**Vertical take-off mapping aircraft: product brief**

**What and for whom**
- An uncrewed, battery-powered survey aircraft that flies on a fixed wing and takes off and lands vertically.
- For survey firms that map quarries, farmland and power lines where there is no runway. They run their own fleets and repair them between jobs.

**Flight targets**
- Span 2.5 m; take-off mass 12 kg at most.
- Payload 1.5 kg, counting the stabilised zoom camera and its mount.
- 90 minutes at about 70 km/h, plus 2 minutes of hovering per flight.
- The camera looks straight down with the nose 20° up or down, and 120° to either side.
- Undamaged by touching down at 1.2 m/s.

**In the field**
- Taken down, no piece is longer than 1.4 m (van load bed).
- One person sets it up in 15 minutes with ordinary hand tools.
- Motors, propellers, landing gear and control actuators are each changed within 30 minutes, without gluing.
- 0 to 40 °C in full sun, dry weather, dusty ground.

**Must fit**
- Customers' existing chargers, which take 6-cell lithium packs.
- Highest supply on board: 44.4 V nominal.

**Business**
- 200 aircraft a year.
- Works cost €8,000 each, bought electronics included; tooling for the whole aircraft under €50,000.
- We have the shop of a normal small aircraft maker: machining, sheet metal, welding, composite lay-up, plastics forming, woodwork, printing and electronics. Outside suppliers cover castings, mouldings, extrusions, forgings, rubber and finishing.

**Design reasoning**

**Two kinds of flight, two power systems**

Hovering and cruising ask for very different things. At 12 kg the rotors must hold 120 N for two minutes. In cruise, if lift is 12 times drag, the thrust is only 10 N, but for 90 minutes.

Tilting rotors would use the same motors for both, but each tilt needs a pivot, an actuator and flexing power leads, all of which the customer would have to repair. A tail-sitter has no such parts, but stands tall in the wind and points the camera the wrong way at landing. I choose four fixed lift rotors and one pusher. That is more motors, but all are catalogue items.

The packs are separate too. Two 6-cell lithium-polymer packs of 3.3 Ah in series give the 44.4 V. Four lift controllers at 15 A draw 60 A, so 3.3 Ah × 0.8 / 60 A is 2.6 minutes. Packs of 5 Ah would give 4, but they weigh 0.47 kg more and would put the aircraft 0.2 to 0.3 kg over its limit with the camera unit alone. Cruise uses a 6-cell lithium-ion pack, 21.6 V and 30 Ah: 648 Wh in 2.55 kg. The polymer packs store 147 Wh in 0.91 kg, so the same cruise energy in that chemistry would weigh 4.0 kg. In cruise, 10 N × 19.4 m/s / 0.65 is 300 W. With 40 W for electronics that makes 15.7 A, and 30 Ah × 0.85 / 15.7 A is 97 minutes.

**Booms that carry rotors and tail**

Each boom, 420 mm out, carries a rotor at either end and runs on as a 22 mm carbon tube to the tail. A central tail boom would have to pass the pusher's disc; these two pass outside it. The 406 mm lift discs set the boom's length: the front one clears the leading edge by 33 mm in plan. The rear discs pass the pusher's by about 50 mm.

The rotors lean 8° outboard. Reaction torque alone gives about 0.023 N m of yaw per newton of thrust difference. The lean adds sin 8° × 0.378 m = 0.053 N m, and costs 1% of lift.

A rotor at full thrust, about 48 N, bends the boom by 14 N m at its front hardpoint. I allow 30 N per boom from the tail, which makes 21 N m at the rear one. Two carbon bars, 3 × 6 mm and doubled to 3 × 12 where bending is great, have a section modulus of 144 mm³, so the stress is 146 MPa. The bars pass through turned 6061 cups that carry the motors. The motor screws go in from below between the bars, behind a push-in acetal cap.

**A wing that comes off in two pieces**

A centre wing carrying both booms would be over 840 mm long and lie across the fuselage's back, with a joint outboard of each boom. I use two panels that plug on at the fuselage. Each measures 1,195 mm over its locking pin, inside the van limit.

At the joint a 17.9 × 15 mm carbon tube carries nearly all the bending. In a 3 g pull-up each side lifts 180 N about 0.44 m outboard, so 79 N m / 285 mm³ is 278 MPa. The tube reaches 440 mm each side of the middle, past the boom rib. A 9.9 mm rear tube takes the twist with it, and a thumb screw holds each panel's pin.

**Skins at €8,000 an aircraft**

There are 20 skins in an aircraft, 4,000 a year. Laid up by hand at about an hour each, they would cost some €800 per aircraft, a tenth of the target. I form them from polycarbonate sheet in hollow moulds instead, which takes minutes and keeps the outer face true. Walls are 1.2 mm on the fuselage, 1.0 on the wing, 0.95 on the booms and 0.5 on the tail.

The price is stiffness and mass. Polycarbonate is many times softer than laminate, so each wing gets nine 3 × 6 mm spruce stringers, eight plywood ribs and a third spar. Ribs, frames and trays are laser-cut plywood, which needs no tooling. Odd-shaped fittings are printed in ASA, which stands sunlight. Wing spars are stock carbon tubes. Control surfaces are painted cedar on aramid tape hinges, which have no play and are renewed from outside.

The tail is an inverted V with a flat top, around one arch of 2 mm 7075 sheet. It unscrews from both tubes at turned threaded rings.

**Touching down**

I size the legs for 1.5 m/s: ½ × 12 kg × 1.5² is 13.5 J, with the rotors still carrying the weight. Two bent bows of 4 mm 7075 take it as springs. Each foot sees about 280 N and rises 24 mm. At the edge of the bow's seat, 126 mm inboard of the foot, the stress is 280 × 126 / 80 mm³ = 440 MPa, under the yield of about 500. The camera ball and pusher tip stand 34 mm clear, so 10 mm is left.

**Motors against their loads**

- Lift rotors: the balance point lies 24 mm ahead of the rotors' centre, so the front pair carries more, about 31 N each. I estimate 0.71 N m there against 0.65 rated and 1.1 peak. That suits short hovers only, if the maker's two-minute rating covers it; otherwise the motors must be larger.
- Pusher: 300 W at 6,500 rpm is 0.44 N m against 0.8 rated. Its own bearings take the thrust into an aluminium firewall.
- Ailerons: 450 × 35 mm at 28 m/s, with a pessimistic moment coefficient of 0.5, need 0.13 N m. The servos give 0.3 steadily and 0.8 at peak.
- Camera tilt: a 0.3 kg ball that is 5 mm out of balance needs 0.015 N m against 0.03 rated. Pan turns about the vertical, so it sees mainly friction and inertia; its motor gives 0.06.

The camera hangs in a fork on four rubber dampers. Slip rings in both motors carry its wires, so none is twisted.

**Wires that join when the wings do**

Blind-mate plugs sit in the wing roots and under the wing at the booms, and round ones in the tail couplings. Each lift controller has its own 30 A fuse and its own pair of leads out through the wing. It sits on an aluminium plate that closes the boom's underside in the rotor's wash. The fuselage takes cooling air through holes in its belly.

**Building and mending it**

The plywood skeleton is bonded first, then the two fuselage shells close on it. Wings and tail are built the same way, structure first and skins last; each boom is built up in its lower shell and closed by the upper one. In the field the order is joiner tubes, wings, booms, tail, propellers and aerials, with the batteries already strapped in. Their plugs stay apart until all that is on, and are joined last through the front hatch, so that no rotor can start in the hands that fit it. The arms then reach in between the front rotors, so the pilot's kill switch stays on until the hatch is shut and everyone stands clear. The front hatch comes off by three knobs. The pusher draws out aft with its firewall after four screws, each leg bow is held by four, and every servo sits behind a screwed cover.

**Check against the brief**

Not yet in the model that follows: the laminated wing skins and larger lift packs. They hold up its release.

- Span: met, 2,500 mm.
- Take-off mass: missed with the full payload, at 12.5 to 12.6 kg. With the camera unit alone I estimate 11.7 to 11.8 kg with wiring. The polycarbonate skins and their stiffeners are the main cause, and the cost target chose them. The four wing skins must become thin carbon laminate, at some €160 of lay-up an aircraft.
- Payload: missed within the mass limit. The camera unit is about 0.75 kg; filling the rest of the 1.5 kg brings the aircraft to 12.5 to 12.6 kg. So the laminate has to save 0.6 kg. The four wing skins weigh about 1.1 kg now (0.9 m² × 1.2 kg/m²), which leaves 0.5 kg for the new ones, or 0.4 kg with the larger lift packs; their lay-up is to be worked out, and the loaded aircraft weighed.
- 90 minutes: to be tested; 97 by calculation, with drag assumed. If the pack loses over 7%, at 0 °C or with age, that falls under 90, so drag and cold capacity are to be measured, and the pack enlarged if they fall short.
- Hover: the packs hold about 2.4 minutes, as the front pair draws more than its rated 15 A; heating of the front motors is to be tested. A fifth less capacity, from cold or wear, makes that 1.9, which misses the 2 asked. The packs must grow to at least 3.5 Ah, which adds about 0.06 kg to what the laminate has to save, and the hover is to be timed at 0 °C with used packs.
- Camera: met for pointing. It tilts 30° past straight down and pans 150° each way, but near 120° a front leg comes into a wide view. That stays open: the front bow must move aft, unless the buyer, who is still to be asked, can do without the wide view there.
- Touchdown: to be tested. The sum has all four feet landing together. The stress with one bow or one foot down first is to be worked out before that, and the bows made heavier if it passes the yield.
- Longest piece: met, 1,195 mm.
- Set-up and repair times: to be tested. All the listed items unscrew. The lift controllers aren't listed, and their soldered leads make them a bench job.
- Heat and dust: to be tested. The motors are unsealed.
- Chargers and 44.4 V: met. All three packs have 6 cells, and the highest supply is 2 × 22.2 = 44.4 V.
- Works cost and tooling: not costed. Formed skins, laser-cut plywood, stock tubes and catalogue motors serve them. The bought parts and the moulds need quotes: with a mould for each of the 20 skins, they must average under €2,500.

Two small flaws stay. The leg bows are too long for our tumbler, so their edges are brushed by hand. In the rear motor cups the bar windows run out of the wall and leave thin tips, which lie in the bars' epoxy; the cups must be widened or the bars set closer to be rid of them.

design.py (build123d, millimetres) builds the pieces and their assembly, and ends with product, the parts list, where each made piece names the folder of its shop programs. Its other words: bodies: what moves as one, the first standing still; joins: how the copies of a body hold; joints: a tree, each at 0 in the pose drawn; loops: pins that close a linkage; order: each copy with the way it comes from, and how far; show: about six seconds of the product at work; yearly: how many are made in a year; spec: the ratings, loads, sizes and flows of such a product; drives: what moves each axis; tools: tool points with their payload; balances: it walks, flies, swims or balances; harnesses: wires and cables with their ends, holds and runs, cut to length. Part 1 of 5:

FILE: design.py
import math
from bisect import bisect
from functools import cache

from build123d import *


# Airframe coordinates: x to port, y aft from the nose, z up from the pitot tube. It stands nose-high on its legs.
NOSE_HEIGHT, GROUND_ANGLE = 190, 1  # pusher tip and camera ball stand 34 above the floor
SIDES = (1, -1)  # port, starboard

# Skins, here polycarbonate drawn into hollow moulds
HULL_WALL, WING_WALL, BOOM_WALL, TAIL_WALL = 1.2, 1.0, 0.95, 0.5
SEAM = 0.08  # half the glue line between two shells
BOND, BED = 0.15, 0.5  # glue lines inside a skin: on the lands that locate a piece, and in the bed of thickened epoxy between them
PLY, RIB, BLOCK = 3, 4, 12  # plywood for frames, for end ribs, and for hardpoints

# Fuselage: y, half width, belly, back, height of the widest line, fullness above and below it
HULL = [(0, 7, -6, 7, 0.5, 2, 2), (5, 17, -10, 19, 3, 2.1, 2.2), (15, 29, -14, 32, 5, 2.2, 2.4), (35, 44, -21, 49, 9, 2.3, 2.6),
        (65, 59, -29, 67, 14, 2.5, 2.9), (105, 72, -36, 84, 20, 2.7, 3.2), (155, 82, -42, 99, 26, 2.9, 3.4),
        (220, 89, -45, 112, 32, 3.2, 3.5), (300, 92, -46, 121, 38, 3.7, 3.5), (390, 92, -45, 125, 44, 4.2, 3.5),
        (470, 91, -43, 124, 48, 4.2, 3.4), (545, 88, -40, 119, 50, 3.9, 3.3), (620, 82, -35, 111, 50, 3.4, 3.1),
        (700, 69, -23, 100, 50, 2.8, 2.7), (770, 53, -4, 90, 51, 2.4, 2.3), (815, 38, 13, 83, 51, 2.1, 2.1),
        (835, 27.1, 23.9, 78.1, 51, 2, 2), (842, 27, 24, 78, 51, 2, 2)]
HULL_STATIONS = [0, 2, 5, 10, 17, 26, 38, 55, 78, 105, *range(140, 790, 40), 802, 816, 826, 833, 838, 842]
HULL_DRAFT = 1.5
ROOT_FLARE = (52, 66, 80, 94, 108)  # stations of the fairing between fuselage and wing
FRONT_HATCH = [(54, 80, 42), (78, 160, 200), (82, 305, 250), (70, 379, 20)]  # corners: x, y, radius
REAR_HATCH = [(54, 460, 22), (54, 650, 200), (48, 716, 22)]
HATCH_GAP, RIM_OUT, RIM_IN, RIM_WALL, RIM_FOOT = 0.6, 5, 12, 2, 54
NOSE_KNOB, CORNER_KNOB, HATCH_PEG, REAR_HATCH_SCREWS = (0, 86), (60, 370), (70.5, 150), [(45, 471), (38, 705)]
FRAME_Y = dict(nose=214, leg=304, spar=433.5, rear=622, tail=735)
FRAME_WEB, SEAM_RELIEF = 13, 3  # the frames stand clear of the seam, where the formed wall is thickest
SEAM_TAPE, TAPED = (20, 0.3), dict(Nose=(30, 106), Front=(206, 288), Middle=(320, 606), Rear=(638, 818))  # inside the belly's seam
FLOOR_Z, FLOOR_HALF, TRAY_Z, TRAY_HALF, TRAY_TAIL, DECK_Z, SHELF_Z = -26, 62, 4, 60, 30, -17, 36  # undersides
SHELF_Y, SHELF_SCREW_X, SIDE_SCREW_ANGLES, NOSE_SCREW = 149, 57, (5, 17), (14, -38)
VENTS = [(232, -76), (775, -70)]  # cooling air in and out under the belly: y, angle
VENT_D, PINHOLE_D, PINHOLE_Y = 14, 1.5, 8.5
THRUST_Z, HATCH_SILL = 51, 44
FIREWALL_D, FIREWALL_DEPTH, FIREWALL_WEB, FIREWALL_FLANGE, FIREWALL_SCREW_Y, FIREWALL_WAYS = 46, 12, 4, 2, 837, 29
SADDLE_X, AERIAL_DOUBLER = 60, 5
PITOT_D, PITOT_LENGTH = 5, 37
NOSE_AERIAL_Y, SATELLITE_Y, SIDE_AERIAL = 62, 752, (640, -8)
TNC_THREAD = 11.11  # the nose aerial's coupling, 7/16-28 UNEF

# Legs: y, top of the bow. They spring back from a landing at 1.5 m/s, here 7075 sheet
FRONT_LEG, REAR_LEG = (FRAME_Y["leg"], -46.5), (FRAME_Y["rear"], -37)
LEG_SHEET, LEG_RADIUS, LEG_SHOULDER, LEG_ANKLE, LEG_TOE, LEG_WIDE, LEG_NARROW = 4, 20, 70, 162, 188, 30, 23
LEG_BOLTS = [(x, y) for x in (-36, 36) for y in (-7.5, 7.5)]
LEG_HOLE, LEG_CORNER, DOUBLER = 4.5, 4, (96, 30)
BRACE, BRACE_X = 6, 25.5

# Wing: x, leading edge, trailing edge
HALF_SPAN, ROOT_X, WING_Z, WING_TE = 1250, 105, 88, 616
WING = [(40, 324, WING_TE), (ROOT_X, 330, WING_TE), (420, 361, WING_TE), (720, 400, WING_TE), (950, 434, WING_TE), (1120, 468, WING_TE),
        (1180, 490, 611), (1220, 516, 603), (1242, 543, 593), (HALF_SPAN, 560, 586)]
WING_STATIONS = [*range(ROOT_X, 1100, 70), 1130, 1165, 1190, 1208, 1222, 1233, 1241, 1246, HALF_SPAN]
WING_ABOVE, WING_BELOW, TAIL_HALF = 0.082, 0.037, 0.048  # heights over the chord line, as parts of the chord
TE_TRIM = 4  # the aerofoil's feather edge is trimmed back so far
ROOT_GAP = 0.3
MAIN_SPAR, REAR_SPAR, OUTER_SPAR = (445, 5.5, 20, 662), (530, 3.5, 12, 1116), (461, 3.8, 12, 954)  # carbon tubes: y, z, diameter, outer end
LOCK_Y, LOCK_Z, LOCK_X, LOCK_D = 422, 6.5, 64, 10  # the pin that the thumb screw holds
LOCK_NECK, LOCK_GROOVE, LOCK_NUT_Z, LOCK_SCREW = 6, 6, 12, 25
PLUG_Y, PLUG_Z, PLUG = 490, 5, (40, 11, 14)  # connectors that mate as wing and boom go on
PLUG_NOSE, PLUG_FLOAT = (36, 7.6, 6), 0.5
AILERON = (666, 1116)
INNER_RIB_X, MIDDLE_RIB_X, OUTER_RIB_X, SERVO_WAY, SERVO_WAY_D = 262, 540, 950, (504, 8), 6
# Stringers keep the skins from buckling: span, part of the chord, and upper (1) or lower (-1) skin
STRINGER, INNER_BAYS, OUTER_BAYS = (3, 6), (109.3, 413.7), (426, 956)
INNER_STRINGERS = [(INNER_BAYS, part, way) for way in (1, -1) for part in (0.24, 0.43, 0.6)] + [(INNER_BAYS, 0.77, 1)]
OUTER_STRINGERS = [(OUTER_BAYS, part, 1) for part in (0.43, 0.72)]
NOSE_STRIP, NOSE_STRIP_Z = 6, -1  # backs the seam of a leading edge: width, and its underside in the wing
SURFACE_CHORD, SURFACE_BEVEL, SURFACE_GAP = 35, 4.5, 0.8
AILERON_DEPTH, RUDDER_DEPTH = (7, 2.8), (4, 3.6)  # above and below the chord plane; the hinge line lies in the upper skin
HINGE_TAPE, HINGE_GAP = (24, 0.25), 0.5
HORN_X, HORN_FOOT, HORN_SLOT_TOP = 3.75, (6, 16), -3.6
SHROUD = 1  # from a hinge line forward to the web that closes the wing

# Servo bay: x along the servo's shaft from the face of its case
SERVO_ARM, SERVO_THICK = 16, 10
SERVO_CASE, BAY = (-33, 0, -7.5, 22.5), (-41, 13, -17, 32)
SERVO_SCREWS = [(-8, -10.7), (-8, 25.7)]
COVER_SCREWS = [(x, y) for x in (-37, 9) for y in (-13, 28)]
COVER_Z, COVER_SHEET, LINK_X, LINK_BALL = -5.4, 2, 6.8, 4.8
WING_SERVO, TAIL_SERVO = (770, 485), (302, 1279)

# Boom: rows as for the fuselage, x from the boom's middle
BOOM_X, BOOM_Z = 420, 56
BOOM = [(y, half, low, high, BOOM_Z, above, below) for y, half, low, high, above, below in [
    (56, 5, 52, 58.5, 2, 2), (60, 12, 48, 60, 2, 2), (72, 23, 43, 62.5, 2.1, 2.1), (95, 33, 39, 65, 2.4, 2.3), (125, 37, 37, 65.5, 2.5, 2.4),
    (152, 35, 37, 66, 2.6, 2.5), (190, 28, 37, 72, 2.7, 2.6), (250, 21, 37, 75, 3, 2.8), (318, 20, 39, 76, 3.6, 2.8), (332, 20, 39, 78, 4, 2.8),
    (372, 20, 40, 91, 5, 2.8), (420, 20, 41, 93, 5, 2.8), (570, 20, 43, 93, 5, 2.8), (620, 20, 44, 86, 4.2, 2.8), (680, 20, 44, 80, 3.2, 2.8),
    (760, 21, 45, 78, 3, 2.8), (830, 30, 46, 77, 2.8, 2.6), (882, 35, 47, 77, 2.8, 2.5), (920, 31, 47, 77, 2.6, 2.4), (970, 20, 46, 75, 2.5, 2.1),
    (1025, 14, 46, 74, 2.5, 2)]]
BOOM_STATIONS = [56, 57.5, 61, 68, 79, 93, 110, 130, 152, 175, 200, 235, 270, 298, 318, 332, 346, 360, 376, 396, 425, 470, 520, 560, 590, 620,
                 655, 695, 740, 780, 815, 848, 882, 912, 940, 968, 997, 1025]
MOTOR_PADS, MOTOR_CANT = [(1.2, 125, 69), (2.3, 882, 80)], 8  # the rotors lean outboard, and their axes pass midway between the boom's bars
MOUNT_D, MOUNT_BORE, MOUNT_DEPTH, MOUNT_BOSS, MOUNT_FLANGE_D, MOUNT_WEB, MOUNT_EYE, PAD_D = 36, 33, 30, 2, 44, 4, 14, 49
MOUNT_WAY_Z, MOUNT_WAY_D, CAP_GROOVE_Z = -17, 7, 1.2
LIFT_CIRCLE, PROP_SCREWS, PUSHER_CIRCLE = 25, 12, 30  # motor bases 4 x M3 and 4 x M4; propeller seat 2 x M3
LIFT_MOTOR_D, LIFT_MOTOR_H, PROP_HUB, PROP_PLATE = 56, 24, 5, 2.5
PUSHER_D, PUSHER_H, PUSHER_HUB = 50, 45, 12
PROP_ANGLES = [6, 84, 94, 103]  # front port, front starboard, rear port, rear starboard
LEAD_HOLES, LEAD_HOLE_D = [(162, -135), (842, -132)], 12  # where the motor leads go in: y, angle
BOOM_SCREW_Y, BOOM_SEAT_Z, BOOM_WASHER_Z = (416, 574), 76, (102.5, 68)
BOOM_WASHER, BOOM_DOWEL_Y, DOWEL_IN, DOWEL_OUT = (12, 4.3, 1), (460, 546), 11, 9  # the dowels enter 3 before the plug
CONTROLLER_Y, CONTROLLER, DECK_Y = (292, 720), (24, 60, 10), (200, 820)
PLATE, PLATE_DROP, PLATE_SCREWS = (26, 96, 2), (12, 8), [(0, -41), (0, 41)]  # under each controller, hung below its deck
# Two carbon bars run through both motor mounts and both hardpoints, and lap the tail tube. A cap bar doubles each
# where the bending is great: 14 N m from a rotor at full thrust, 21 N m from the tail
BAR, BAR_X, BAR_Z, BAR_Y, CAP_BAR_Y = (3, 6), 14.3, BOOM_Z + PLY / 2, (108, 980), (210, 955)
CORD, GLAND, GROOVE = 1.5, 1.2, 2  # O-rings, squeezed by a fifth
RING_LEAD_IN = (0.4, 1.1)  # radial and axial: 20 degrees, to ISO 3601-2
MOUNT_MOUTH = MOUNT_BORE + 2 * RING_LEAD_IN[0]
TUBE_Z, TUBE_D, TUBE_Y, SOCKET_Y = 60, 22, (914, 1166), (914, 1025)
PILOT_D, POD_BORE, POD_SHANK = 18, 12, 15
FERRULE_Y, COUPLING_Y, COUPLING_THREAD, FERRULE_SCREW_Y = 1138, 1178, 28, 1146  # M28 x 1
NECK_D, NECK_SCREW_Y, NECK_SCREW_ANGLES, TAIL_PLUG_END = 24, 1199, (-90, 30), 1203

# Tail: x runs down each panel from the bridge
TAIL_SLOPE, TAIL_PANEL, TAIL_TE = 43.5, 443, 1388
TAIL_LE = (1227, 1211)  # at the bridge, at the pod
POD_D, POD_Y, POD_SEAT = 26, (1205, 1420), 9
TAIL_SPAR_Y, TAIL_SPAR_SHEET, TAIL_SPAR_DEPTH, SPAR_SLOT, SPAR_PITCH = 1261, 2, 14, (24, 6), 30
TAIL_RIB_X, KNEE_LAP, KNEE_WALL = (120, 210), 12, 1.8
BRIDGE_SEAM = 0.6
RUDDER = (22, 407)
BRIDGE_X = BOOM_X - TAIL_PANEL * math.cos(math.radians(TAIL_SLOPE))
BRIDGE_Z = TUBE_Z + TAIL_PANEL * math.sin(math.radians(TAIL_SLOPE))

# Gimbal: from the middle of the ball
BALL_Y, BALL_Z, BALL_R, BALL_WALL, BALL_HALF, WINDOW_D, CAMERA_TILT = 156, -99, 54, 2, 36, 42, 32
CHEEK_X, CHEEK, CHEEK_R, CHEEK_NECK, CHEEK_TOP = 37, 4, 39, 56, 52.5
HEAD_D, HEAD_Z, PAN_PLATE, PAN_TOP, COLLAR_D = 86, (43, 70), 2, 95, 96
SIDE_COVER_SCREWS = [(s * a, b) for a, b in ((21, 47), (19, 27), (33, -3), (19, -27)) for s in SIDES]
CHEEK_SCREWS, CHEEK_WIRE_Z, CHEEK_TIE_Z, SIDE_COVER_SEAT = [(-12, 48), (12, 48)], 45.5, 37, 8.6
CHEEK_TIE_HOLES = [(4 * side, CHEEK_TIE_Z) for side in SIDES]
BALL_SCREWS = [(x, z) for x in (-16, 16) for z in (-41, 41)]
STATOR_CIRCLE, ROTOR_CIRCLE, HEAD_CIRCLE = 26, 20, 72
CRADLE_HALF, CRADLE_BACK, CRADLE_SHEET, CRADLE_WIDE, CAMERA_SCREW_X = 22, 36, 2, 32, 10
BEARING_SEAT, JOURNAL = 18.03, 11.96  # 18 F8 and 12 f8, for an F6701 bearing set in retaining compound
DAMPER_PITCH, DAMPER_H = 72, 10
WIRE_BUSH, CRADLE_SLOT, RING_RECESS = 10, 6, 3  # ways for the leads of the slip rings

# Batteries and boards
CRUISE_PACK, LIFT_PACK, PACK_Y, LIFT_PACK_Y, PACK_PAD, STRAP_Y = (104, 164, 76), (48, 127, 44), 302, 293, 2, (262, 346)
LIFT_BOARD, CRUISE_BOARD, GIMBAL_BOARD, GIMBAL_BOARD_EYE = (92, 72), (72, 56), (58, 58), 10
LIFT_BOARD_Y, CRUISE_BOARD_Y, AUTOPILOT_Y, PUSHER_CONTROLLER_Y = 506, 660, 586, 742
BOARD, BOARD_EDGE, STANDOFF = 1.6, 4, 8
LIFT_PADS, CRUISE_PADS, PAD_HOLE = [(7, -29), (-7, -29)], [(27, 0), (27, 14), (-22, 21.5), (-8, 21.5)], 4.4  # the heavy leads are soldered in
# Amps at rated and at peak torque: a lift controller's supply, its phases, the pusher. Each controller limits its phases to the peak
LIFT_AMPS, LIFT_PEAK_AMPS, LIFT_PHASE_AMPS, LIFT_PHASE_PEAK_AMPS, PUSHER_AMPS, PUSHER_PEAK_AMPS = 15, 25, 18, 30, 42, 58
AUTOPILOT, PUSHER_CONTROLLER = (44, 76, 15), (36, 66, 18)
REGULATOR, RADIO, RECEIVER, VIDEO_LINK, AIRSPEED = (20, 44, 12), (24, 46, 11), (18, 30, 7), (46, 50, 14), (20, 22, 10)
VIDEO_FAN = (25, 25, 7)

CUT, KEEP = Mode.SUBTRACT, Mode.INTERSECT
LOW = (Align.CENTER, Align.CENTER, Align.MIN)


# ---------------------------------------------------------------- lines of the airframe

def along(table, u):
    """A table's row at u, on curves that pass through its rows and never overshoot them."""
    k = min(max(bisect([row[0] for row in table], u) - 1, 0), len(table) - 2)
    h = table[k + 1][0] - table[k][0]
    t = (u - table[k][0]) / h

    def slope(i, c):
        (p, a), (q, b) = [((table[j + 1][c] - table[j][c]) / (table[j + 1][0] - table[j][0]), table[j + 1][0] - table[j][0])
                          for j in (max(i - 1, 0), min(i, len(table) - 2))]
        return 3 * (a + b) / ((a + 2 * b) / p + (2 * a + b) / q) if p * q > 0 else 0

    return [(1 + 2 * t) * (1 - t) ** 2 * table[k][c] + t * (1 - t) ** 2 * h * slope(k, c) + t * t * (3 - 2 * t) * table[k + 1][c]
            + t * t * (t - 1) * h * slope(k + 1, c) for c in range(1, len(table[0]))]


def pod_surface(table, y, angle):
    """A point of the fuselage or a boom at y, by its angle from +x toward +z."""
    half, low, high, mid, above, below = along(table, y)
    c, s = math.cos(math.radians(angle)), math.sin(math.radians(angle))
    n = above if s > 0 else below
    r = (abs(c) ** n + abs(s) ** n) ** (-1 / n)
    lean = abs(half * r * c) * math.tan(math.radians(HULL_DRAFT)) if table is HULL else 0
    waist = abs(r * s) * (high - mid if s > 0 else mid - low) * math.tan(math.radians(HULL_DRAFT)) if table is BOOM else 0
    return Vector((half - waist) * r * c, y, mid + r * s * ((high - mid if s > 0 else mid - low) - lean))


def pod_normal(table, y, angle):
    ahead, behind, before, after = (pod_surface(table, y + a, angle + b) for a, b in ((-0.2, 0), (0.2, 0), (0, -0.2), (0, 0.2)))
    return (behind - ahead).cross(after - before).normalized()


def pod_point(table, y, angle, inset=0.0):
    """The same point of the surface that lies inset under the skin."""
    normal = pod_normal(table, y, angle) if inset else Vector()
    return pod_surface(table, y, angle) - Vector(normal.X, 0, normal.Z) * inset / (1 - normal.Y ** 2)


def on_skin(table, y, angle):
    """A place on the skin, with z pointing out of it."""
    return seat(pod_surface(table, y, angle), pod_normal(table, y, angle))


def on_back(x, y):
    """A place on the fuselage's back."""
    low, high = 0, 180
    for _ in range(30):
        angle = (low + high) / 2
        low, high = (angle, high) if pod_surface(HULL, y, angle).X > x else (low, angle)
    return on_skin(HULL, y, angle)


def skin_near(p):
    """The place on the fuselage's back next to a point."""
    half, _, high, mid, _, _ = along(HULL, p.Y)
    return on_skin(HULL, p.Y, math.degrees(math.atan2((p.Z - mid) / (high - mid - p.X * math.tan(math.radians(HULL_DRAFT))), p.X / half)))


def foil(lead, trail, ratio, inset=0.0, end=math.inf, least=0.0, count=16):
    """One side of a four-digit aerofoil as (y, height) from the nose aft; it stops at end, or where it is least high."""
    chord = trail + TE_TRIM - lead
    blunt = max(1, inset / (2 * ratio ** 2 * chord))
    rise = lambda u: ratio * chord * (2.969 * u - 1.26 * u ** 2 - 3.516 * u ** 4 + 2.843 * u ** 6 - 1.036 * u ** 8)

    def at(u):
        dy, dz = 2 * u * chord, blunt * (rise(u + 1e-5) - rise(u)) / 1e-5
        return lead + chord * u * u + inset * dz / math.hypot(dy, dz), rise(u) - inset * dy / math.hypot(dy, dz)

    a, b = 0.55, 1.0
    for _ in range(45):
        y, z = at(u := (a + b) / 2)
        a, b = (u, b) if z > least and y < end else (a, u)
    return [at(a * (k / count) ** 1.25) for k in range(count + 1)]


def foil_ring(lead, trail, above, below, inset=0.0, end=math.inf, least=0.3):
    """Both sides, from the trailing edge over the top, round the nose and back."""
    return foil(lead, trail, above, inset, end, least)[:0:-1] + [(y, -z) for y, z in foil(lead, trail, below, inset, end, least)]


def foil_height(chord, ratio, inset, y):
    return along(foil(*chord, ratio, inset, count=40), y)[0]


def foil_station(chord, ratio, inset, z):
    """The y at which the nose has reached that height."""
    return along([point[::-1] for point in foil(*chord, ratio, inset, count=40)[:16]], z)[0]


def tail_chord(x):
    return TAIL_LE[0] + (TAIL_LE[1] - TAIL_LE[0]) * x / TAIL_PANEL, TAIL_TE


def closed(points, *corners):
    """A face bounded by a spline through the points, and by straight lines back over the corners."""
    path = [points[-1], *corners, points[0]]
    face = Face(Wire([Edge.make_spline([Vector(p) for p in points]), *(Edge.make_line(a, b) for a, b in zip(path, path[1:]))]))
    return face if face.normal_at().Z > -0.5 else -face


def looped(points):
    """A face bounded by one closed spline."""
    face = Face(Wire([Edge.make_spline([Vector(p) for p in points], periodic=True)]))
    return face if face.normal_at().Z > -0.5 else -face


def halved(stations):
    """The stations, with one more between each two."""
    return sorted([*stations, *((a + b) / 2 for a, b in zip(stations, stations[1:]))])


def faired(rows, tolerance=0.05):
    """A solid under a smooth surface through rows of points; each row is flat, and all rows start and end on one plane."""
    skin = Face.make_surface_from_array_of_points(rows, tol=tolerance, min_deg=3, max_deg=3)
    ends = [skin.edges().sort_by_distance(row[len(row) // 2])[0] for row in (rows[0], rows[-1])]
    chords = [Edge.make_line(end @ 0, end @ 1) for end in ends]
    rims = [edge for edge in skin.edges() if edge not in ends]
    return Solid(Shell([skin, Face(Wire(rims + chords)), *(Face(Wire(pair)) for pair in zip(ends, chords))]))


@cache
def hull_half(inset=0.0, past=0.0):
    """The port half of the fuselage as a solid, reaching past the middle plane and the ends."""
    rows = [[pod_point(HULL, y, -90 + 4.5 * k, inset) for k in range(41)] for y in halved(HULL_STATIONS)]
    for row in rows:
        row[0].X = row[-1].X = SEAM - past
    for first, last in zip(rows[0], rows[-1]):
        first.Y, last.Y = first.Y - past, last.Y + past
    return faired(rows)


def hull_back(start, end, inset):
    """The fuselage's back between two stations, as a solid that stands on a level floor."""
    rows, floor = [], HATCH_SILL - 8 - inset
    for y in (start + (end - start) * k / 30 for k in range(31)):
        first = angle_at(HULL, y, floor, inset)
        rows.append([pod_point(HULL, y, first + (90 - first) * a / 20, inset) for a in range(41)])
        rows[-1][0].Z = rows[-1][-1].Z = floor
    return faired(rows)


@cache
def root_stub(inset=0.0):
    """The wing root as it flares into the fuselage."""
    lead, trail = along(WING, ROOT_X)
    sections = []
    for x in ROOT_FLARE:
        flare, draft = ((ROOT_FLARE[-1] - x) / 30) ** 2, 0.04 * (ROOT_FLARE[-1] - x)
        thin = (trail - lead) / (trail - lead + 28 * flare)
        front, back, wall = lead - 13 * flare, trail + 15 * flare, inset - draft
        ring = foil_ring(front, back, (WING_ABOVE + 0.002 * flare) * thin, (WING_BELOW + 0.025 * flare) * thin, wall, back - wall * math.sqrt(1 + flare), -9)
        ring = [(y, z + ((y - front) / (back - front)) ** 5 * (1.4 if k < 16 else -1.9 - 8 * flare)) for k, (y, z) in enumerate(ring)]  # a blunt tail
        sections.append(Wire([Edge.make_spline([Vector(x, y, WING_Z + z) for y, z in ring], parameters=list(range(len(ring)))),
                              Edge.make_line(*((x, y, WING_Z + z) for y, z in (ring[-1], ring[0])))]))
    return Solid.make_loft(sections)


def foil_body(chords, ratio, way, inset):
    """Half of a wing or tail panel through (x, lead, trail); an inset one reaches a little past the chord plane."""
    past = 0.2 * bool(inset)
    rows = [[Vector(x, y, way * z) for y, z in foil(lead, trail, ratio, inset, least=SEAM - past, count=24)] for x, lead, trail in chords]
    for row in rows:
        row[0].Z = row[-1].Z = way * (SEAM - past)
        for k in (1, 2, 3):
            row[k].Z += way * SEAM * (1 - k / 4)
    return faired(rows, 0.02)


@cache
def wing_half(way, inset=0.0):
    """The port wing above (way 1) or below (-1) its chord plane, which lies at z = 0."""
    chords = []
    for x in halved([ROOT_X - inset, *WING_STATIONS[1:-1], HALF_SPAN - inset]):
        (lead, trail), (further, _) = along(WING, x), along(WING, x - 1)
        chords.append((x, lead + inset * (math.hypot(1, lead - further) - 1), trail))
    return foil_body(chords, WING_ABOVE if way > 0 else WING_BELOW, way, inset)


@cache
def panel_half(way, inset=0.0):
    """The outer (way 1) or inner (-1) half of the port tail panel."""
    return foil_body([(x, *tail_chord(x)) for x in (-5 - inset, 140, 290, TAIL_PANEL - POD_SEAT + inset)], TAIL_HALF, way, inset)


@cache
def bridge_half(way, inset=0.0):
    return foil_body([(x, *tail_chord(0)) for x in (BRIDGE_SEAM / 2 - inset, 35, 70, BRIDGE_X + 5 + inset)], TAIL_HALF, way, inset)


@cache
def boom_half(way, inset=0.0):
    """The port boom above (way 1) or below (-1) its seam, with a pad over and a flat under each motor mount."""
    past = 0.2 * bool(inset)
    stations = [BOOM_STATIONS[0] + inset, BOOM_STATIONS[1] + inset, *BOOM_STATIONS[2:-1], BOOM_STATIONS[-1] + past]
    rows = [[pod_point(BOOM, y, way * 6 * k, inset) for k in range(31)] for y in halved(stations)]
    for row in rows:
        row[0].Z = row[-1].Z = BOOM_Z + way * (SEAM - past)
    if way > 0:
        boss = turned((0, -inset), (PAD_D / 2 - inset, -inset), (30 - inset, -19), (0, -19))
    else:
        boss = turned((0, inset - MOUNT_DEPTH), (20.5 - inset, inset - MOUNT_DEPTH), (26 - inset, 6 - MOUNT_DEPTH), (0, 6 - MOUNT_DEPTH))
    inside = Plane((0, 0, BOOM_Z + way * 0.6), z_dir=(0, 0, way))
    with BuildPart() as body:
        add(faired(rows))
        add([(pad * boss).split(inside) for pad in PADS])
        if way < 0:
            flat = turned((0, inset - MOUNT_DEPTH), (23, inset - MOUNT_DEPTH), (37, inset - MOUNT_DEPTH - 8), (0, inset - MOUNT_DEPTH - 8))
            add([pad * flat for pad in PADS], mode=CUT)
    return body.part


def hatch_plan(half, grow=0.0):
    """A hatch seen from above."""
    with BuildSketch() as plan:
        Polygon(*((side * x, y) for side in SIDES for x, y, _ in half[::side]), align=None)
        for x, y, radius in half:
            fillet([v for v in plan.vertices() if math.dist((abs(v.X), v.Y), (x, y)) < 0.01], radius)
        if grow:
            offset(amount=grow)
    return plan.sketch


def pod_section(table, y, inset):
    """A cross-section as a sketch of x and z."""
    return looped([(p.X, p.Z) for p in (pod_point(table, y, 7.5 * k, inset) for k in range(48))])


def angle_at(table, y, z, inset):
    low, high = -90, 90
    for _ in range(24):
        angle = (low + high) / 2
        low, high = (angle, high) if pod_point(table, y, angle, inset).Z < z else (low, angle)
    return angle


def half_width(table, y, z, inset):
    """How far the inside of the skin lies from the middle at that height."""
    return pod_point(table, y, angle_at(table, y, z, inset), inset).X


def ground(y):
    """The floor's height under the airframe."""
    return (y * math.sin(math.radians(GROUND_ANGLE)) - NOSE_HEIGHT) / math.cos(math.radians(GROUND_ANGLE))


# ---------------------------------------------------------------- features and places

def turned(*profile):
    """A body of revolution about z, from (radius, z)."""
    with BuildPart() as body:
        with BuildSketch(Plane.XZ):
            Polygon(*profile, align=None)
        revolve(axis=Axis.Z)
    return body.part


def block(x0, x1, y0, y1, z0, z1):
    return Solid.make_box(x1 - x0, y1 - y0, z1 - z0, Plane((x0, y0, z0)))


def pins(places, d, z0, z1):
    """A cylinder from z0 to z1 at each place: holes, bosses, studs."""
    return [(place if isinstance(place, Location) else Pos(*place)) * Solid.make_cylinder(d / 2, z1 - z0, Plane.XY.offset(z0)) for place in places]


def pin(d, z0, z1):
    return pins([(0, 0)], d, z0, z1)


def holes(centres, d):
    """Round holes in the sketch at hand."""
    with Locations(*centres):
        Circle(d / 2, mode=CUT)


def window(x0, x1, y0, y1, radius, mode=CUT):
    """A rounded rectangle in the sketch at hand."""
    with Locations(((x0 + x1) / 2, (y0 + y1) / 2)):
        RectangleRounded(x1 - x0, y1 - y0, radius, mode=mode) if radius else Rectangle(x1 - x0, y1 - y0, mode=mode)


def bolt_circle(d, count=4, first=45):
    return [(d / 2 * math.cos(a), d / 2 * math.sin(a)) for a in (math.radians(first + 360 * k / count) for k in range(count))]


def corners(wide, long, y=0):
    return [(a * wide / 2, y + b * long / 2) for a in SIDES for b in SIDES]


def board_holes(size, y=0):
    return corners(size[0] - 2 * BOARD_EDGE, size[1] - 2 * BOARD_EDGE, y)


def other_hand(part):
    with BuildPart() as piece:
        add(part.mirror(Plane.YZ))
    return piece.part


def seat(origin, z=(0, 0, 1), x=None):
    return Plane(origin, x_dir=x, z_dir=z).location


def twin(*places, flip="x"):
    """Places on the port side, then their mirror images; flip names the piece's axis that is reversed."""
    image = lambda v, axis="": Vector(-v.X, v.Y, v.Z) * (-1 if axis == flip else 1)
    return [*places, *(seat(image(p.origin), image(p.z_dir, "z"), image(p.x_dir, "x")) for p in map(Plane, places))]


STANCE = Pos(0, 0, NOSE_HEIGHT) * Rot(-GROUND_ANGLE, 0, 0)
HERE, OVER, ALONG_X, ALONG_Y = Location(), Rot(180, 0, 0), Plane.YZ.location, Rot(-90, 0, 0)
WING_PLANE, BOOM_LINE = Pos(0, 0, WING_Z), Pos(BOOM_X, 0, 0)
PANEL = Pos(BRIDGE_X, 0, BRIDGE_Z) * Rot(0, TAIL_SLOPE, 0)
PADS = [Pos(pad) * Rot(0, MOTOR_CANT, 0) for pad in MOTOR_PADS]
MOUNTS = [place for pad in PADS for place in twin(BOOM_LINE * pad)]
MOTORS = [mount * Pos(0, 0, MOUNT_BOSS) for mount in MOUNTS]
MOUNT_WAY = Pos(0, 0, MOUNT_WAY_Z) * ALONG_Y
ROTORS = [motor * Rot(0, 0, angle) for motor, angle in zip(MOTORS, PROP_ANGLES)]
PUSHER = Pos(0, HULL[-1][0] + SEAM + FIREWALL_FLANGE, THRUST_Z) * ALONG_Y
FIREWALL_SCREWS = twin(*(on_skin(HULL, FIREWALL_SCREW_Y, angle) for angle in (45, -45)))
TUBE_LINE = Pos(BOOM_X, 0, TUBE_Z) * ALONG_Y
BAYS = [WING_PLANE * Pos(*WING_SERVO), PANEL * Pos(*TAIL_SERVO)]
HINGES = [WING_PLANE * Pos(0, WING_TE - SURFACE_CHORD, AILERON_DEPTH[0]), PANEL * Pos(0, TAIL_TE - SURFACE_CHORD, RUDDER_DEPTH[0])]
HORNS = [hinge * Pos(servo[0], 0, 0) for hinge, servo in zip(HINGES, (WING_SERVO, TAIL_SERVO))]
GIMBAL = Pos(0, BALL_Y, BALL_Z)
BALL = GIMBAL * Rot(-CAMERA_TILT, 0, 0)
CHEEKS = twin(GIMBAL * Pos(CHEEK_X, 0, 0) * ALONG_X)
SIDE_SCREWS = [on_skin(HULL, SHELF_Y, angle) for angle in SIDE_SCREW_ANGLES]
NOSE_SOCKET, SIDE_SOCKET, SATELLITE = on_skin(HULL, NOSE_AERIAL_Y, 90), on_skin(HULL, *SIDE_AERIAL), on_skin(HULL, SATELLITE_Y, 90)
AERIAL_PLANE = seat(NOSE_SOCKET.position, Plane(NOSE_SOCKET).z_dir, (1, 0, 0))
FRONT_FASTENERS, HATCH_PEGS = [*twin(on_back(*CORNER_KNOB)), on_back(*NOSE_KNOB)], twin(on_back(*HATCH_PEG))
REAR_FASTENERS = twin(*(on_back(*p) for p in REAR_HATCH_SCREWS))
GROMMETS = [on_skin(BOOM, *hole) for hole in LEAD_HOLES]
FERRULE_SCREW, CLOCKED = seat((13, 0, FERRULE_SCREW_Y), (1, 0, 0)), Rot(0, 0, -35)
NECK_SCREWS = [Rot(0, 0, angle) * seat((NECK_D / 2, 0, NECK_SCREW_Y), (1, 0, 0)) for angle in NECK_SCREW_ANGLES]
TRAY_TOP, PACK_Z = TRAY_Z + PLY, FLOOR_Z + PLY + PACK_PAD
BOARD_SEATS = [(LIFT_BOARD, LIFT_BOARD_Y, TRAY_TOP, PLY), (CRUISE_BOARD, CRUISE_BOARD_Y, TRAY_TOP, PLY),
               (GIMBAL_BOARD, BALL_Y, BALL_Z + PAN_TOP + PAN_PLATE, PAN_PLATE)]  # size, y, top and thickness of what carries it
UNITS = dict(autopilot=(0, AUTOPILOT_Y, TRAY_TOP + 3), controller=(0, PUSHER_CONTROLLER_Y, TRAY_TOP), regulator=(-38, 596, TRAY_TOP),
             radio=(44, 582, TRAY_TOP), receiver=(-50, 455, TRAY_TOP), video=(0, SHELF_Y + 2, SHELF_Z + PLY), airspeed=(38, SHELF_Y - 14, SHELF_Z + PLY))
# Holes in each fuselage shell: place, diameter
HULL_HOLES = [*((place, 3.2) for place in SIDE_SCREWS), (on_skin(HULL, *NOSE_SCREW), 2.5), (NOSE_SOCKET, 10), (SATELLITE, 10),
              (Pos(on_back(LOCK_X, LOCK_Y).position), 12), *((on_skin(HULL, *vent), VENT_D) for vent in VENTS),
              *((on_skin(HULL, SHELF_Y + s * PINHOLE_Y, SIDE_SCREW_ANGLES[0]), PINHOLE_D) for s in SIDES), *((place, 3.2) for place in FIREWALL_SCREWS[:2])]


# ---------------------------------------------------------------- fuselage

def belly_openings():
    with BuildSketch() as plan:
        with Locations((0, BALL_Y)):
            Circle(COLLAR_D / 2 + BOND)
        with Locations((0, FRONT_LEG[0]), (0, REAR_LEG[0])):
            RectangleRounded(DOUBLER[0] + 2 * BOND, DOUBLER[1] + 2 * BOND, 6 + BOND)
    return plan.sketch


@cache
def hull_shell():
    with BuildPart() as shell:
        add(hull_half())
        add(root_stub())
        split(bisect_by=Plane.YZ.offset(ROOT_X - ROOT_GAP), keep=Keep.BOTTOM)
        add(hull_half(HULL_WALL, 0.3), mode=CUT)
        add(root_stub(HULL_WALL), mode=CUT)
        with BuildSketch(Plane.XY.offset(HATCH_SILL)):
            add([hatch_plan(FRONT_HATCH), hatch_plan(REAR_HATCH)])
        extrude(amount=100, mode=CUT)
        extrude(belly_openings(), amount=-60, mode=CUT)
        add([hole for place, d in HULL_HOLES for hole in pins([place], d, -5, 5)], mode=CUT)
        add(pins([Pos(0, 0, HULL[0][4]) * ALONG_Y], 11, -1, 5), mode=CUT)
    return shell.part


def make_port_fuselage_shell():
    with BuildPart() as shell:
        add(hull_shell())
        add(pins([SIDE_SOCKET], 6.5, -5, 5), mode=CUT)  # SMA bulkhead hole
    return shell.part


def make_starboard_fuselage_shell():
    return other_hand(hull_shell())


def hatch(plan, fasteners):
    start, end = plan[0][1], plan[-1][1]
    with BuildPart() as lid:
        extrude(hatch_plan(plan, -HATCH_GAP), amount=140)
        add(hull_back(start - 10, end + 10, 0), mode=KEEP)
        add(hull_back(start - 10, end + 10, HULL_WALL), mode=CUT)
        add(pins(fasteners, 3.4, -5, 5), mode=CUT)
    return lid.part


def make_front_hatch():
    """Comes off by hand, with three knobs; a screw and nut on each flank are the pegs that locate it."""
    return hatch(FRONT_HATCH, FRONT_FASTENERS + HATCH_PEGS)


def make_rear_hatch():
    return hatch(REAR_HATCH, REAR_FASTENERS)


def hatch_rim(plan, fasteners):
    """The ledge under a hatch, with a boss for each insert"""
    edge = Wire([e for e in hatch_plan(plan).face().split(Plane.YZ).edges() if e.center().X > 0.1])
    line, top = [Plane(on_back(p.X, p.Y)) for p in (edge @ (k / 64) for k in range(65))], HULL_WALL + BOND
    middle, rails = Vector(0, (plan[0][1] + plan[-1][1]) / 2, 200), []
    for inward, depth in ((-RIM_OUT, 0), (0, 0), (RIM_IN, 0), (RIM_IN, RIM_WALL), (-RIM_OUT, RIM_WALL)):
        points = []
        for k, here in enumerate(line):
            across = here.z_dir.cross(line[k + 1].origin - line[k - 1].origin if 0 < k < 64 else Vector(1, 0, 0)).normalized()
            under = skin_near(here.origin + across * math.copysign(1, across.dot(middle - here.origin)) * inward) * Pos(0, 0, -top - depth)
            points.append(Vector(under.position.X * (0 < k < 64), under.position.Y, under.position.Z))
        rails.append(Edge.make_spline(points, parameters=list(range(65))))
    sides = [Face.make_surface_from_curves(a, b) for a, b in zip(rails, rails[1:] + rails[:1])]
    with BuildPart() as rim:
        add(Solid(Shell(sides + [Face(Wire.make_polygon([rail @ end for rail in rails])) for end in (0, 1)])))
        mirror(about=Plane.YZ)
        add(pins(fasteners, 8, -top - 6, -top - 1.2))
        add(pins(fasteners, 4, -12, 2), mode=CUT)
    return rim.part


def make_front_hatch_rim():
    with BuildPart() as rim:
        add(hatch_rim(FRONT_HATCH, FRONT_FASTENERS))
        add([Pos((peg * Pos(0, 0, -3)).position) * block(-8, 8, -3.8, 3.8, -3.8, 15) for peg in HATCH_PEGS], mode=CUT)
    return rim.part


def make_rear_hatch_rim():
    return hatch_rim(REAR_HATCH, REAR_FASTENERS)


def frame(name, sill, half, top=None, doubler=None, beam=140):
    """A fuselage frame whose sill carries a tray of that half width; open above top or solid above beam, and notched over a leg doubler."""
    y = FRAME_Y[name] + math.copysign(PLY / 2, FRAME_Y[name] - PACK_Y - 50)
    with BuildSketch() as opening:
        add(pod_section(HULL, y, FRAME_WEB))
        window(-100, 100, sill, beam, 0, KEEP)
        window(-half - 0.2, half + 0.2, sill, sill + 14, 0, Mode.ADD)
    with BuildPart() as plate:
        with BuildSketch(Plane.XZ):
            add(pod_section(HULL, y, HULL_WALL + BOND))
            add(opening.sketch, mode=CUT)
            with Locations(*((0, z) for z in along(HULL, y)[1:3])):
                Rectangle(SEAM_TAPE[0] + 4, 2 * SEAM_RELIEF, mode=CUT)
            if top:
                window(-100, 100, top, 150, 0)
            if doubler:
                window(-DOUBLER[0] / 2 - 0.2, DOUBLER[0] / 2 + 0.2, -100, doubler[1] + BLOCK, 0)
        extrude(amount=PLY / 2, both=True)
    return plate.part


def make_nose_frame():
    return frame("nose", FLOOR_Z, FLOOR_HALF, top=52)


def make_leg_frame():
    return frame("leg", FLOOR_Z, FLOOR_HALF, top=72, doubler=FRONT_LEG)


def make_spar_frame():
    with BuildPart() as plate:
        add(frame("spar", TRAY_Z, TRAY_HALF, beam=WING_Z - 12))
        with BuildSketch(Plane.XZ):
            window(-30.1, 30.1, FLOOR_Z, FLOOR_Z + PLY + 0.2, 0, Mode.ADD)
            with Locations((-30, -10), (30, -10)):
                SlotOverall(46, 12)
        extrude(amount=PLY, both=True, mode=CUT)
    return plate.part


def make_rear_frame():
    return frame("rear", TRAY_Z, TRAY_HALF, top=74, doubler=REAR_LEG)


def make_tail_frame():
    return frame("tail", TRAY_Z, TRAY_TAIL)


def seam_tape(start, end):
    """Laid in epoxy over the belly's seam, half on each shell."""
    sections = []
    for y in (start + (end - start) * k / 10 for k in range(11)):
        reach = math.degrees(math.atan(SEAM_TAPE[0] / 2 / along(HULL, y)[0]))
        under = [pod_point(HULL, y, k * reach - 90, HULL_WALL + BOND) for k in (-1, 0, 1)]
        sections.append(Face(Wire.make_polygon(under + [p + (0, 0, SEAM_TAPE[1]) for p in under[::-1]])))
    with BuildPart() as tape:
        loft(sections)
    return tape.part


def make_firewall():
    """A cup that comes out aft with the pusher motor, after four screws in its rim. Leads and cooling air pass its large holes"""
    r, flange, bore = FIREWALL_D / 2, HULL[-1][1], FIREWALL_D / 2 - 3.5
    with BuildPart() as cup:
        add(turned((6, 0), (flange, 0), (flange, -FIREWALL_FLANGE), (r, -FIREWALL_FLANGE), (r, 0.6 - FIREWALL_DEPTH), (r - 0.6, -FIREWALL_DEPTH),
                   (bore, -FIREWALL_DEPTH), (bore, -FIREWALL_WEB), (6, -FIREWALL_WEB)))
        add(pins(bolt_circle(PUSHER_CIRCLE), 4.5, -FIREWALL_WEB, 0) + pins(bolt_circle(FIREWALL_WAYS, first=0), 9, -FIREWALL_WEB, 0), mode=CUT)
        add(pins([PUSHER.inverse() * place for place in FIREWALL_SCREWS], 3, -9, 0), mode=CUT)
    return cup.part


def make_firewall_seat():
    """Bonded in the tail cone: it ties the two shells together round the firewall"""
    end, bore = HULL[-1][0], FIREWALL_D / 2 + 0.15
    with BuildPart() as ring:
        loft([Plane.XZ.offset(-y) * pod_section(HULL, max(y, end - 13), HULL_WALL + BOND) for y in (end - 14, end - 13, end - 10, end - 7, end)], ruled=True)  # a blunt front edge
        add(PUSHER * turned((0, 0), (bore + 2.5, 0), (bore, -2.5), (bore, -20), (0, -20)), mode=CUT)
        add(pins(FIREWALL_SCREWS, 3.4, -6, 0), mode=CUT)
    return ring.part


def make_spar_saddle():
    """Straddles the main sleeve and hangs the spar frame on it"""
    r = MAIN_SPAR[2] / 2
    with BuildPart() as saddle:
        with BuildSketch(Plane.YZ):
            for radius, mode in ((r + 7, Mode.ADD), (r + 0.1, CUT)):
                Circle(radius, mode=mode)
                window(-r, 0, -radius, radius, 0, mode)
            window(-2 * r, -r, -2 * r, 2 * r, 0)
        extrude(amount=BLOCK / 2, both=True)
    return saddle.part


def make_battery_floor():
    with BuildPart() as plate:
        with BuildSketch():
            window(-FLOOR_HALF, FLOOR_HALF, FRAME_Y["nose"] - 4, FRAME_Y["spar"] - PLY / 2, 3, Mode.ADD)
            window(-30, 30, FRAME_Y["spar"] - 10, FRAME_Y["spar"] + PLY / 2, 0, Mode.ADD)
            for half, y0, y1 in ((28, 224, 246), (18, 280, 296), (18, 312, 328), (44, 390, 420)):
                window(-half, half, y0, y1, 6)
            with Locations(*((s * (CRUISE_PACK[0] / 2 + 0.6), y) for s in SIDES for y in STRAP_Y)):
                SlotOverall(25, 3.5, rotation=90, mode=CUT)
        extrude(amount=PLY)
    return plate.part


def make_avionics_tray():
    front, back = FRAME_Y["spar"] - 4, PUSHER_CONTROLLER_Y + 22
    with BuildPart() as plate:
        with BuildSketch():
            side = [(TRAY_HALF, front), (TRAY_HALF, 640), (TRAY_TAIL, 722), (TRAY_TAIL, 742), (20, back)]
            Polygon(*side, *((-x, y) for x, y in side[::-1]), align=None)
            holes(board_holes(LIFT_BOARD, LIFT_BOARD_Y) + board_holes(CRUISE_BOARD, CRUISE_BOARD_Y), 3.2)
            window(-28, 28, 446, 536, 8)
            window(-22, 22, 636, 696, 8)
        extrude(amount=PLY)
    return plate.part


def make_gimbal_deck():
    stations = [104 + k * (FRAME_Y["nose"] - PLY / 2 - 104) / 6 for k in range(7)]
    with BuildPart() as plate:
        with BuildSketch():
            add(closed([(half_width(HULL, y, DECK_Z, HULL_WALL + BOND / 2), y) for y in stations], (0, stations[-1]), (0, stations[0])))
            mirror(about=Plane.YZ)
            window(-31, 31, BALL_Y - 31, BALL_Y + 44, 9)
            holes(corners(DAMPER_PITCH, DAMPER_PITCH, BALL_Y), 3.2)
        extrude(amount=PLY)
    return plate.part


def make_nose_shelf():
    with BuildPart() as plate:
        with BuildSketch():
            window(-SHELF_SCREW_X - 6, SHELF_SCREW_X + 6, SHELF_Y - 28, SHELF_Y + 28, 10, Mode.ADD)
            window(-12, 12, SHELF_Y - 14, SHELF_Y + 14, 5)
            holes([(s * SHELF_SCREW_X, SHELF_Y) for s in SIDES], 3.2)
        extrude(amount=PLY)
    return plate.part


def make_port_shelf_bracket():
    with BuildPart() as bracket:
        with BuildSketch(Plane.XZ.offset(-SHELF_Y)):
            Polygon((SHELF_SCREW_X - 5, SHELF_Z), (SHELF_SCREW_X - 5, SHELF_Z - 9), (66, 23), (90, 23), (90, RIM_FOOT - 1), (66, RIM_FOOT - 1), (66, SHELF_Z), align=None)
        extrude(amount=7, both=True)
        add(hull_half(HULL_WALL + BOND), mode=KEEP)
        add(pins([*SIDE_SCREWS, (SHELF_SCREW_X, SHELF_Y, SHELF_Z)], 2.4, -10.5, 0), mode=CUT)
    return bracket.part


def make_starboard_shelf_bracket():
    return other_hand(make_port_shelf_bracket())


def make_nose_block():
    """Holds the pitot tube and ties the tips of the two shells together"""
    with BuildPart() as plug:
        loft([Plane.XZ.offset(-y) * pod_section(HULL, y, HULL_WALL + BOND) for y in (6, 10, 14, 18, 22, 26)])
        extrude(plug.faces().sort_by(Axis.Y)[-1], amount=1)
        add(pins([ALONG_Y], PITOT_D + 0.15, 0, 30), mode=CUT)
        add(pins(twin(on_skin(HULL, *NOSE_SCREW)), 1.8, -7.5, 0), mode=CUT)
    return plug.part

def make_nose_aerial_doubler():
    """Bridges the seam under the aerial's socket, and gives its nut a flat face"""
    with BuildPart() as doubler:
        with BuildSketch():
            SlotOverall(48, 26)
            holes([(0, 0)], 10)
        extrude(amount=-AERIAL_DOUBLER)
        add(AERIAL_PLANE.inverse() * hull_back(NOSE_AERIAL_Y - 20, NOSE_AERIAL_Y + 20, HULL_WALL + BOND), mode=KEEP)
    return doubler.part


def make_lock_block():
    """Takes a wing's lock pin. The thumb screw runs in a lock nut, whose slot the spar frame closes"""
    back, r = FRAME_Y["spar"] - PLY / 2 - LOCK_Y, LOCK_D / 2 + 0.3
    with BuildPart() as lock:
        add(block(-8, 8, -10, back, -9, 17))
        add(pin(11.4, 17, LOCK_NECK / 2 + LOCK_SCREW - 1))
        add(ALONG_X * turned((0, -8), (r + 1, -8), (r, -7), (r, 7), (r + 1, 8), (0, 8)), mode=CUT)
        add(pin(4.6, 0, 30), mode=CUT)
        add(block(-3.6, 3.6, -4.3, back, LOCK_NUT_Z - 5.3, LOCK_NUT_Z), mode=CUT)
    return lock.part


def make_satellite_aerial_seat():
    with BuildPart() as pad:
        add(pins([SATELLITE], 40, -8, 1.5))
        add(hull_back(SATELLITE_Y - 30, SATELLITE_Y + 30, -BOND / 2), mode=CUT)
        add(pins([SATELLITE], 10, -9, 3), mode=CUT)
    return pad.part


def make_leg_doubler():
    with BuildPart() as plate:
        with BuildSketch():
            RectangleRounded(*DOUBLER, 6)
            holes(LEG_BOLTS, 6.5)
        extrude(amount=BLOCK)
    return plate.part


def leg_brace(leg, deck_z, reach, lap):
    """Hooks over a leg doubler's edge, and leads the drag of a landing into the frame and the deck above"""
    top, edge = deck_z - leg[1] - BLOCK, DOUBLER[1] / 2 + 0.1
    with BuildPart() as brace:
        with BuildSketch(Plane.YZ):
            Polygon((PLY / 2, 0), (edge, 0), (edge, -lap), (edge + 6, -lap), (reach, top - 5), (reach, top), (PLY / 2, top), align=None)
        extrude(amount=BRACE / 2, both=True)
    return brace.part


def make_front_leg_brace():
    return leg_brace(FRONT_LEG, FLOOR_Z, reach=30, lap=7)


def make_rear_leg_brace():
    return leg_brace(REAR_LEG, TRAY_Z, reach=44, lap=3)


def leg_bends(leg):
    """A bow's slope, and the length of its straights: half the top, a leg, a foot."""
    drop = leg[1] - ground(leg[0] + LEG_NARROW / 2) - LEG_SHEET
    slope = math.atan2(drop, LEG_ANKLE - LEG_SHOULDER)
    setback = (LEG_RADIUS + LEG_SHEET / 2) * math.tan(slope / 2)
    return drop, slope, LEG_SHOULDER - setback, drop / math.sin(slope) - 2 * setback, LEG_TOE - LEG_ANKLE - setback


def leg_bow(leg):
    drop, slope, top, shin, _ = leg_bends(leg)
    with BuildPart() as bow:
        with BuildSketch(Plane.XZ) as edge:
            shift = LEG_SHEET / 2 * math.tan(slope / 2)
            Polygon((0, 0), (0, -LEG_SHEET), (LEG_SHOULDER - shift, -LEG_SHEET), (LEG_ANKLE - shift, -drop - LEG_SHEET), (LEG_TOE, -drop - LEG_SHEET),
                    (LEG_TOE, -drop), (LEG_ANKLE + shift, -drop), (LEG_SHOULDER + shift, 0), align=None)
            for x, outside in ((LEG_SHOULDER - shift, 0), (LEG_SHOULDER + shift, 1), (LEG_ANKLE - shift, 1), (LEG_ANKLE + shift, 0)):
                fillet([v for v in edge.vertices() if abs(v.X - x) < 0.01], LEG_RADIUS + outside * LEG_SHEET)
        extrude(amount=LEG_WIDE / 2, both=True)
        with BuildSketch(Pos(LEG_SHOULDER, 0, -LEG_SHEET / 2) * Rot(0, math.degrees(slope), 0) * Pos(LEG_SHOULDER - top, 0, 0)):
            Polygon((0, LEG_WIDE / 2), (shin, LEG_NARROW / 2), (shin + 60, LEG_NARROW / 2), (shin + 60, LEG_WIDE), (0, LEG_WIDE), align=None)
            mirror(about=Plane.XZ)
        extrude(amount=40, dir=(math.sin(slope), 0, math.cos(slope)), both=True, mode=CUT)
        fillet(bow.edges().filter_by(Axis.Z).group_by(Axis.X)[-1], LEG_CORNER)
        mirror(about=Plane.YZ)
        add(pins(LEG_BOLTS, LEG_HOLE, -LEG_SHEET, 0), mode=CUT)
    return bow.part


def make_front_leg_bow():
    return leg_bow(FRONT_LEG)


def make_rear_leg_bow():
    return leg_bow(REAR_LEG)


def pad(size, thick):
    with BuildPart() as sheet:
        with BuildSketch():
            RectangleRounded(size[0] - 6, size[1] - 6, 5)
        extrude(amount=thick)
    return sheet.part


def make_battery_pad():
    return pad(CRUISE_PACK, PACK_PAD)


def make_autopilot_pad():
    return pad(AUTOPILOT, 3)


def circuit_board(size, bores, d):
    with BuildPart() as board:
        with BuildSketch():
            Rectangle(*size)
            holes(board_holes(size), 3.2)
            holes(bores, d)
        extrude(amount=BOARD)
    return board.part


def make_lift_power_board():
    return circuit_board(LIFT_BOARD, LIFT_PADS, PAD_HOLE)


def make_cruise_power_board():
    return circuit_board(CRUISE_BOARD, CRUISE_PADS, PAD_HOLE)


def make_gimbal_board():
    return circuit_board(GIMBAL_BOARD, [(0, 0)], GIMBAL_BOARD_EYE)


# ---------------------------------------------------------------- wing

def bay_opening(servo):
    with BuildSketch() as plan:
        with Locations(servo):
            window(BAY[0] - 0.4, BAY[1] + 0.4, BAY[2] - 0.4, BAY[3] + 0.4, 4.4, Mode.ADD)
    return plan.sketch


def surface_opening(span, trail):
    with BuildSketch() as plan:
        window(span[0] - 0.6, span[1] + 0.6, trail - SURFACE_CHORD - HINGE_GAP, trail + 20, 1.6, Mode.ADD)
    return plan.sketch


def wing_openings(way):
    with BuildSketch() as plan:
        add(surface_opening(AILERON, WING_TE))
        if way > 0:
            with Locations((BOOM_X, BOOM_SCREW_Y[0])):
                Circle(4)
        else:
            add(bay_opening(WING_SERVO))
            window(BOOM_X - BLOCK / 2 - 1, BOOM_X + BLOCK / 2 + 1, BOOM_SCREW_Y[0] - 12, BOOM_SCREW_Y[1] + 12, 2, Mode.ADD)
    return plan.sketch


@cache
def wing_skin(way):
    with BuildPart() as skin:
        add(wing_half(way))
        add(wing_half(way, WING_WALL), mode=CUT)
        split(bisect_by=Plane.XZ.offset(-WING_TE))
        extrude(wing_openings(way), amount=30, both=True, mode=CUT)
    return skin.part


def make_port_upper_wing_skin():
    return wing_skin(1)


def make_port_lower_wing_skin():
    return wing_skin(-1)


def make_starboard_upper_wing_skin():
    return other_hand(wing_skin(1))


def make_starboard_lower_wing_skin():
    return other_hand(wing_skin(-1))


@cache
def stringer_place(span, part, way):
    """The middle of a stringer's outer face, with x along it and z toward its skin."""
    def under_skin(x, part):
        lead, trail = along(WING, x)
        y = lead + part * (trail + TE_TRIM - lead)
        return Vector(x, y, way * foil_height((lead, trail), WING_ABOVE if way > 0 else WING_BELOW, WING_WALL + 2 * BOND, y))

    root, tip = (under_skin(x, part) for x in span)
    across = under_skin(span[0], part + 0.005) - under_skin(span[0], part - 0.005)
    return seat((root + tip) / 2, way * (tip - root).cross(across), tip - root)


def stringer(span):
    with BuildPart() as stick:
        Box(round(span[1] - span[0]), *STRINGER, align=(Align.CENTER, Align.CENTER, Align.MAX))
    return stick.part


def make_inner_stringer():
    return stringer(INNER_BAYS)


def make_outer_stringer():
    return stringer(OUTER_BAYS)


def wing_nose(x):
    """The y at which the nose strip's corners meet the skins."""
    return max(foil_station(along(WING, x), ratio, WING_WALL + BOND, z) for ratio, z in ((WING_ABOVE, NOSE_STRIP_Z + RIB), (WING_BELOW, -NOSE_STRIP_Z)))


def make_wing_nose_strip():
    """Bonded to the ribs first; both skins close on it in a bed of epoxy"""
    start, end = ROOT_X + RIB, AILERON[1] + RIB
    front = [(x, wing_nose(x)) for x in (start + (end - start) * k / 16 for k in range(17))]
    back = [(x, y + NOSE_STRIP) for x, y in front]
    with BuildPart() as strip:
        with BuildSketch():
            with BuildLine():
                Spline(*front)
                Line(front[-1], back[-1])
                Spline(*back[::-1])
                Line(back[0], front[0])
            make_face()
        extrude(amount=RIB / 2, both=True)
    return strip.part
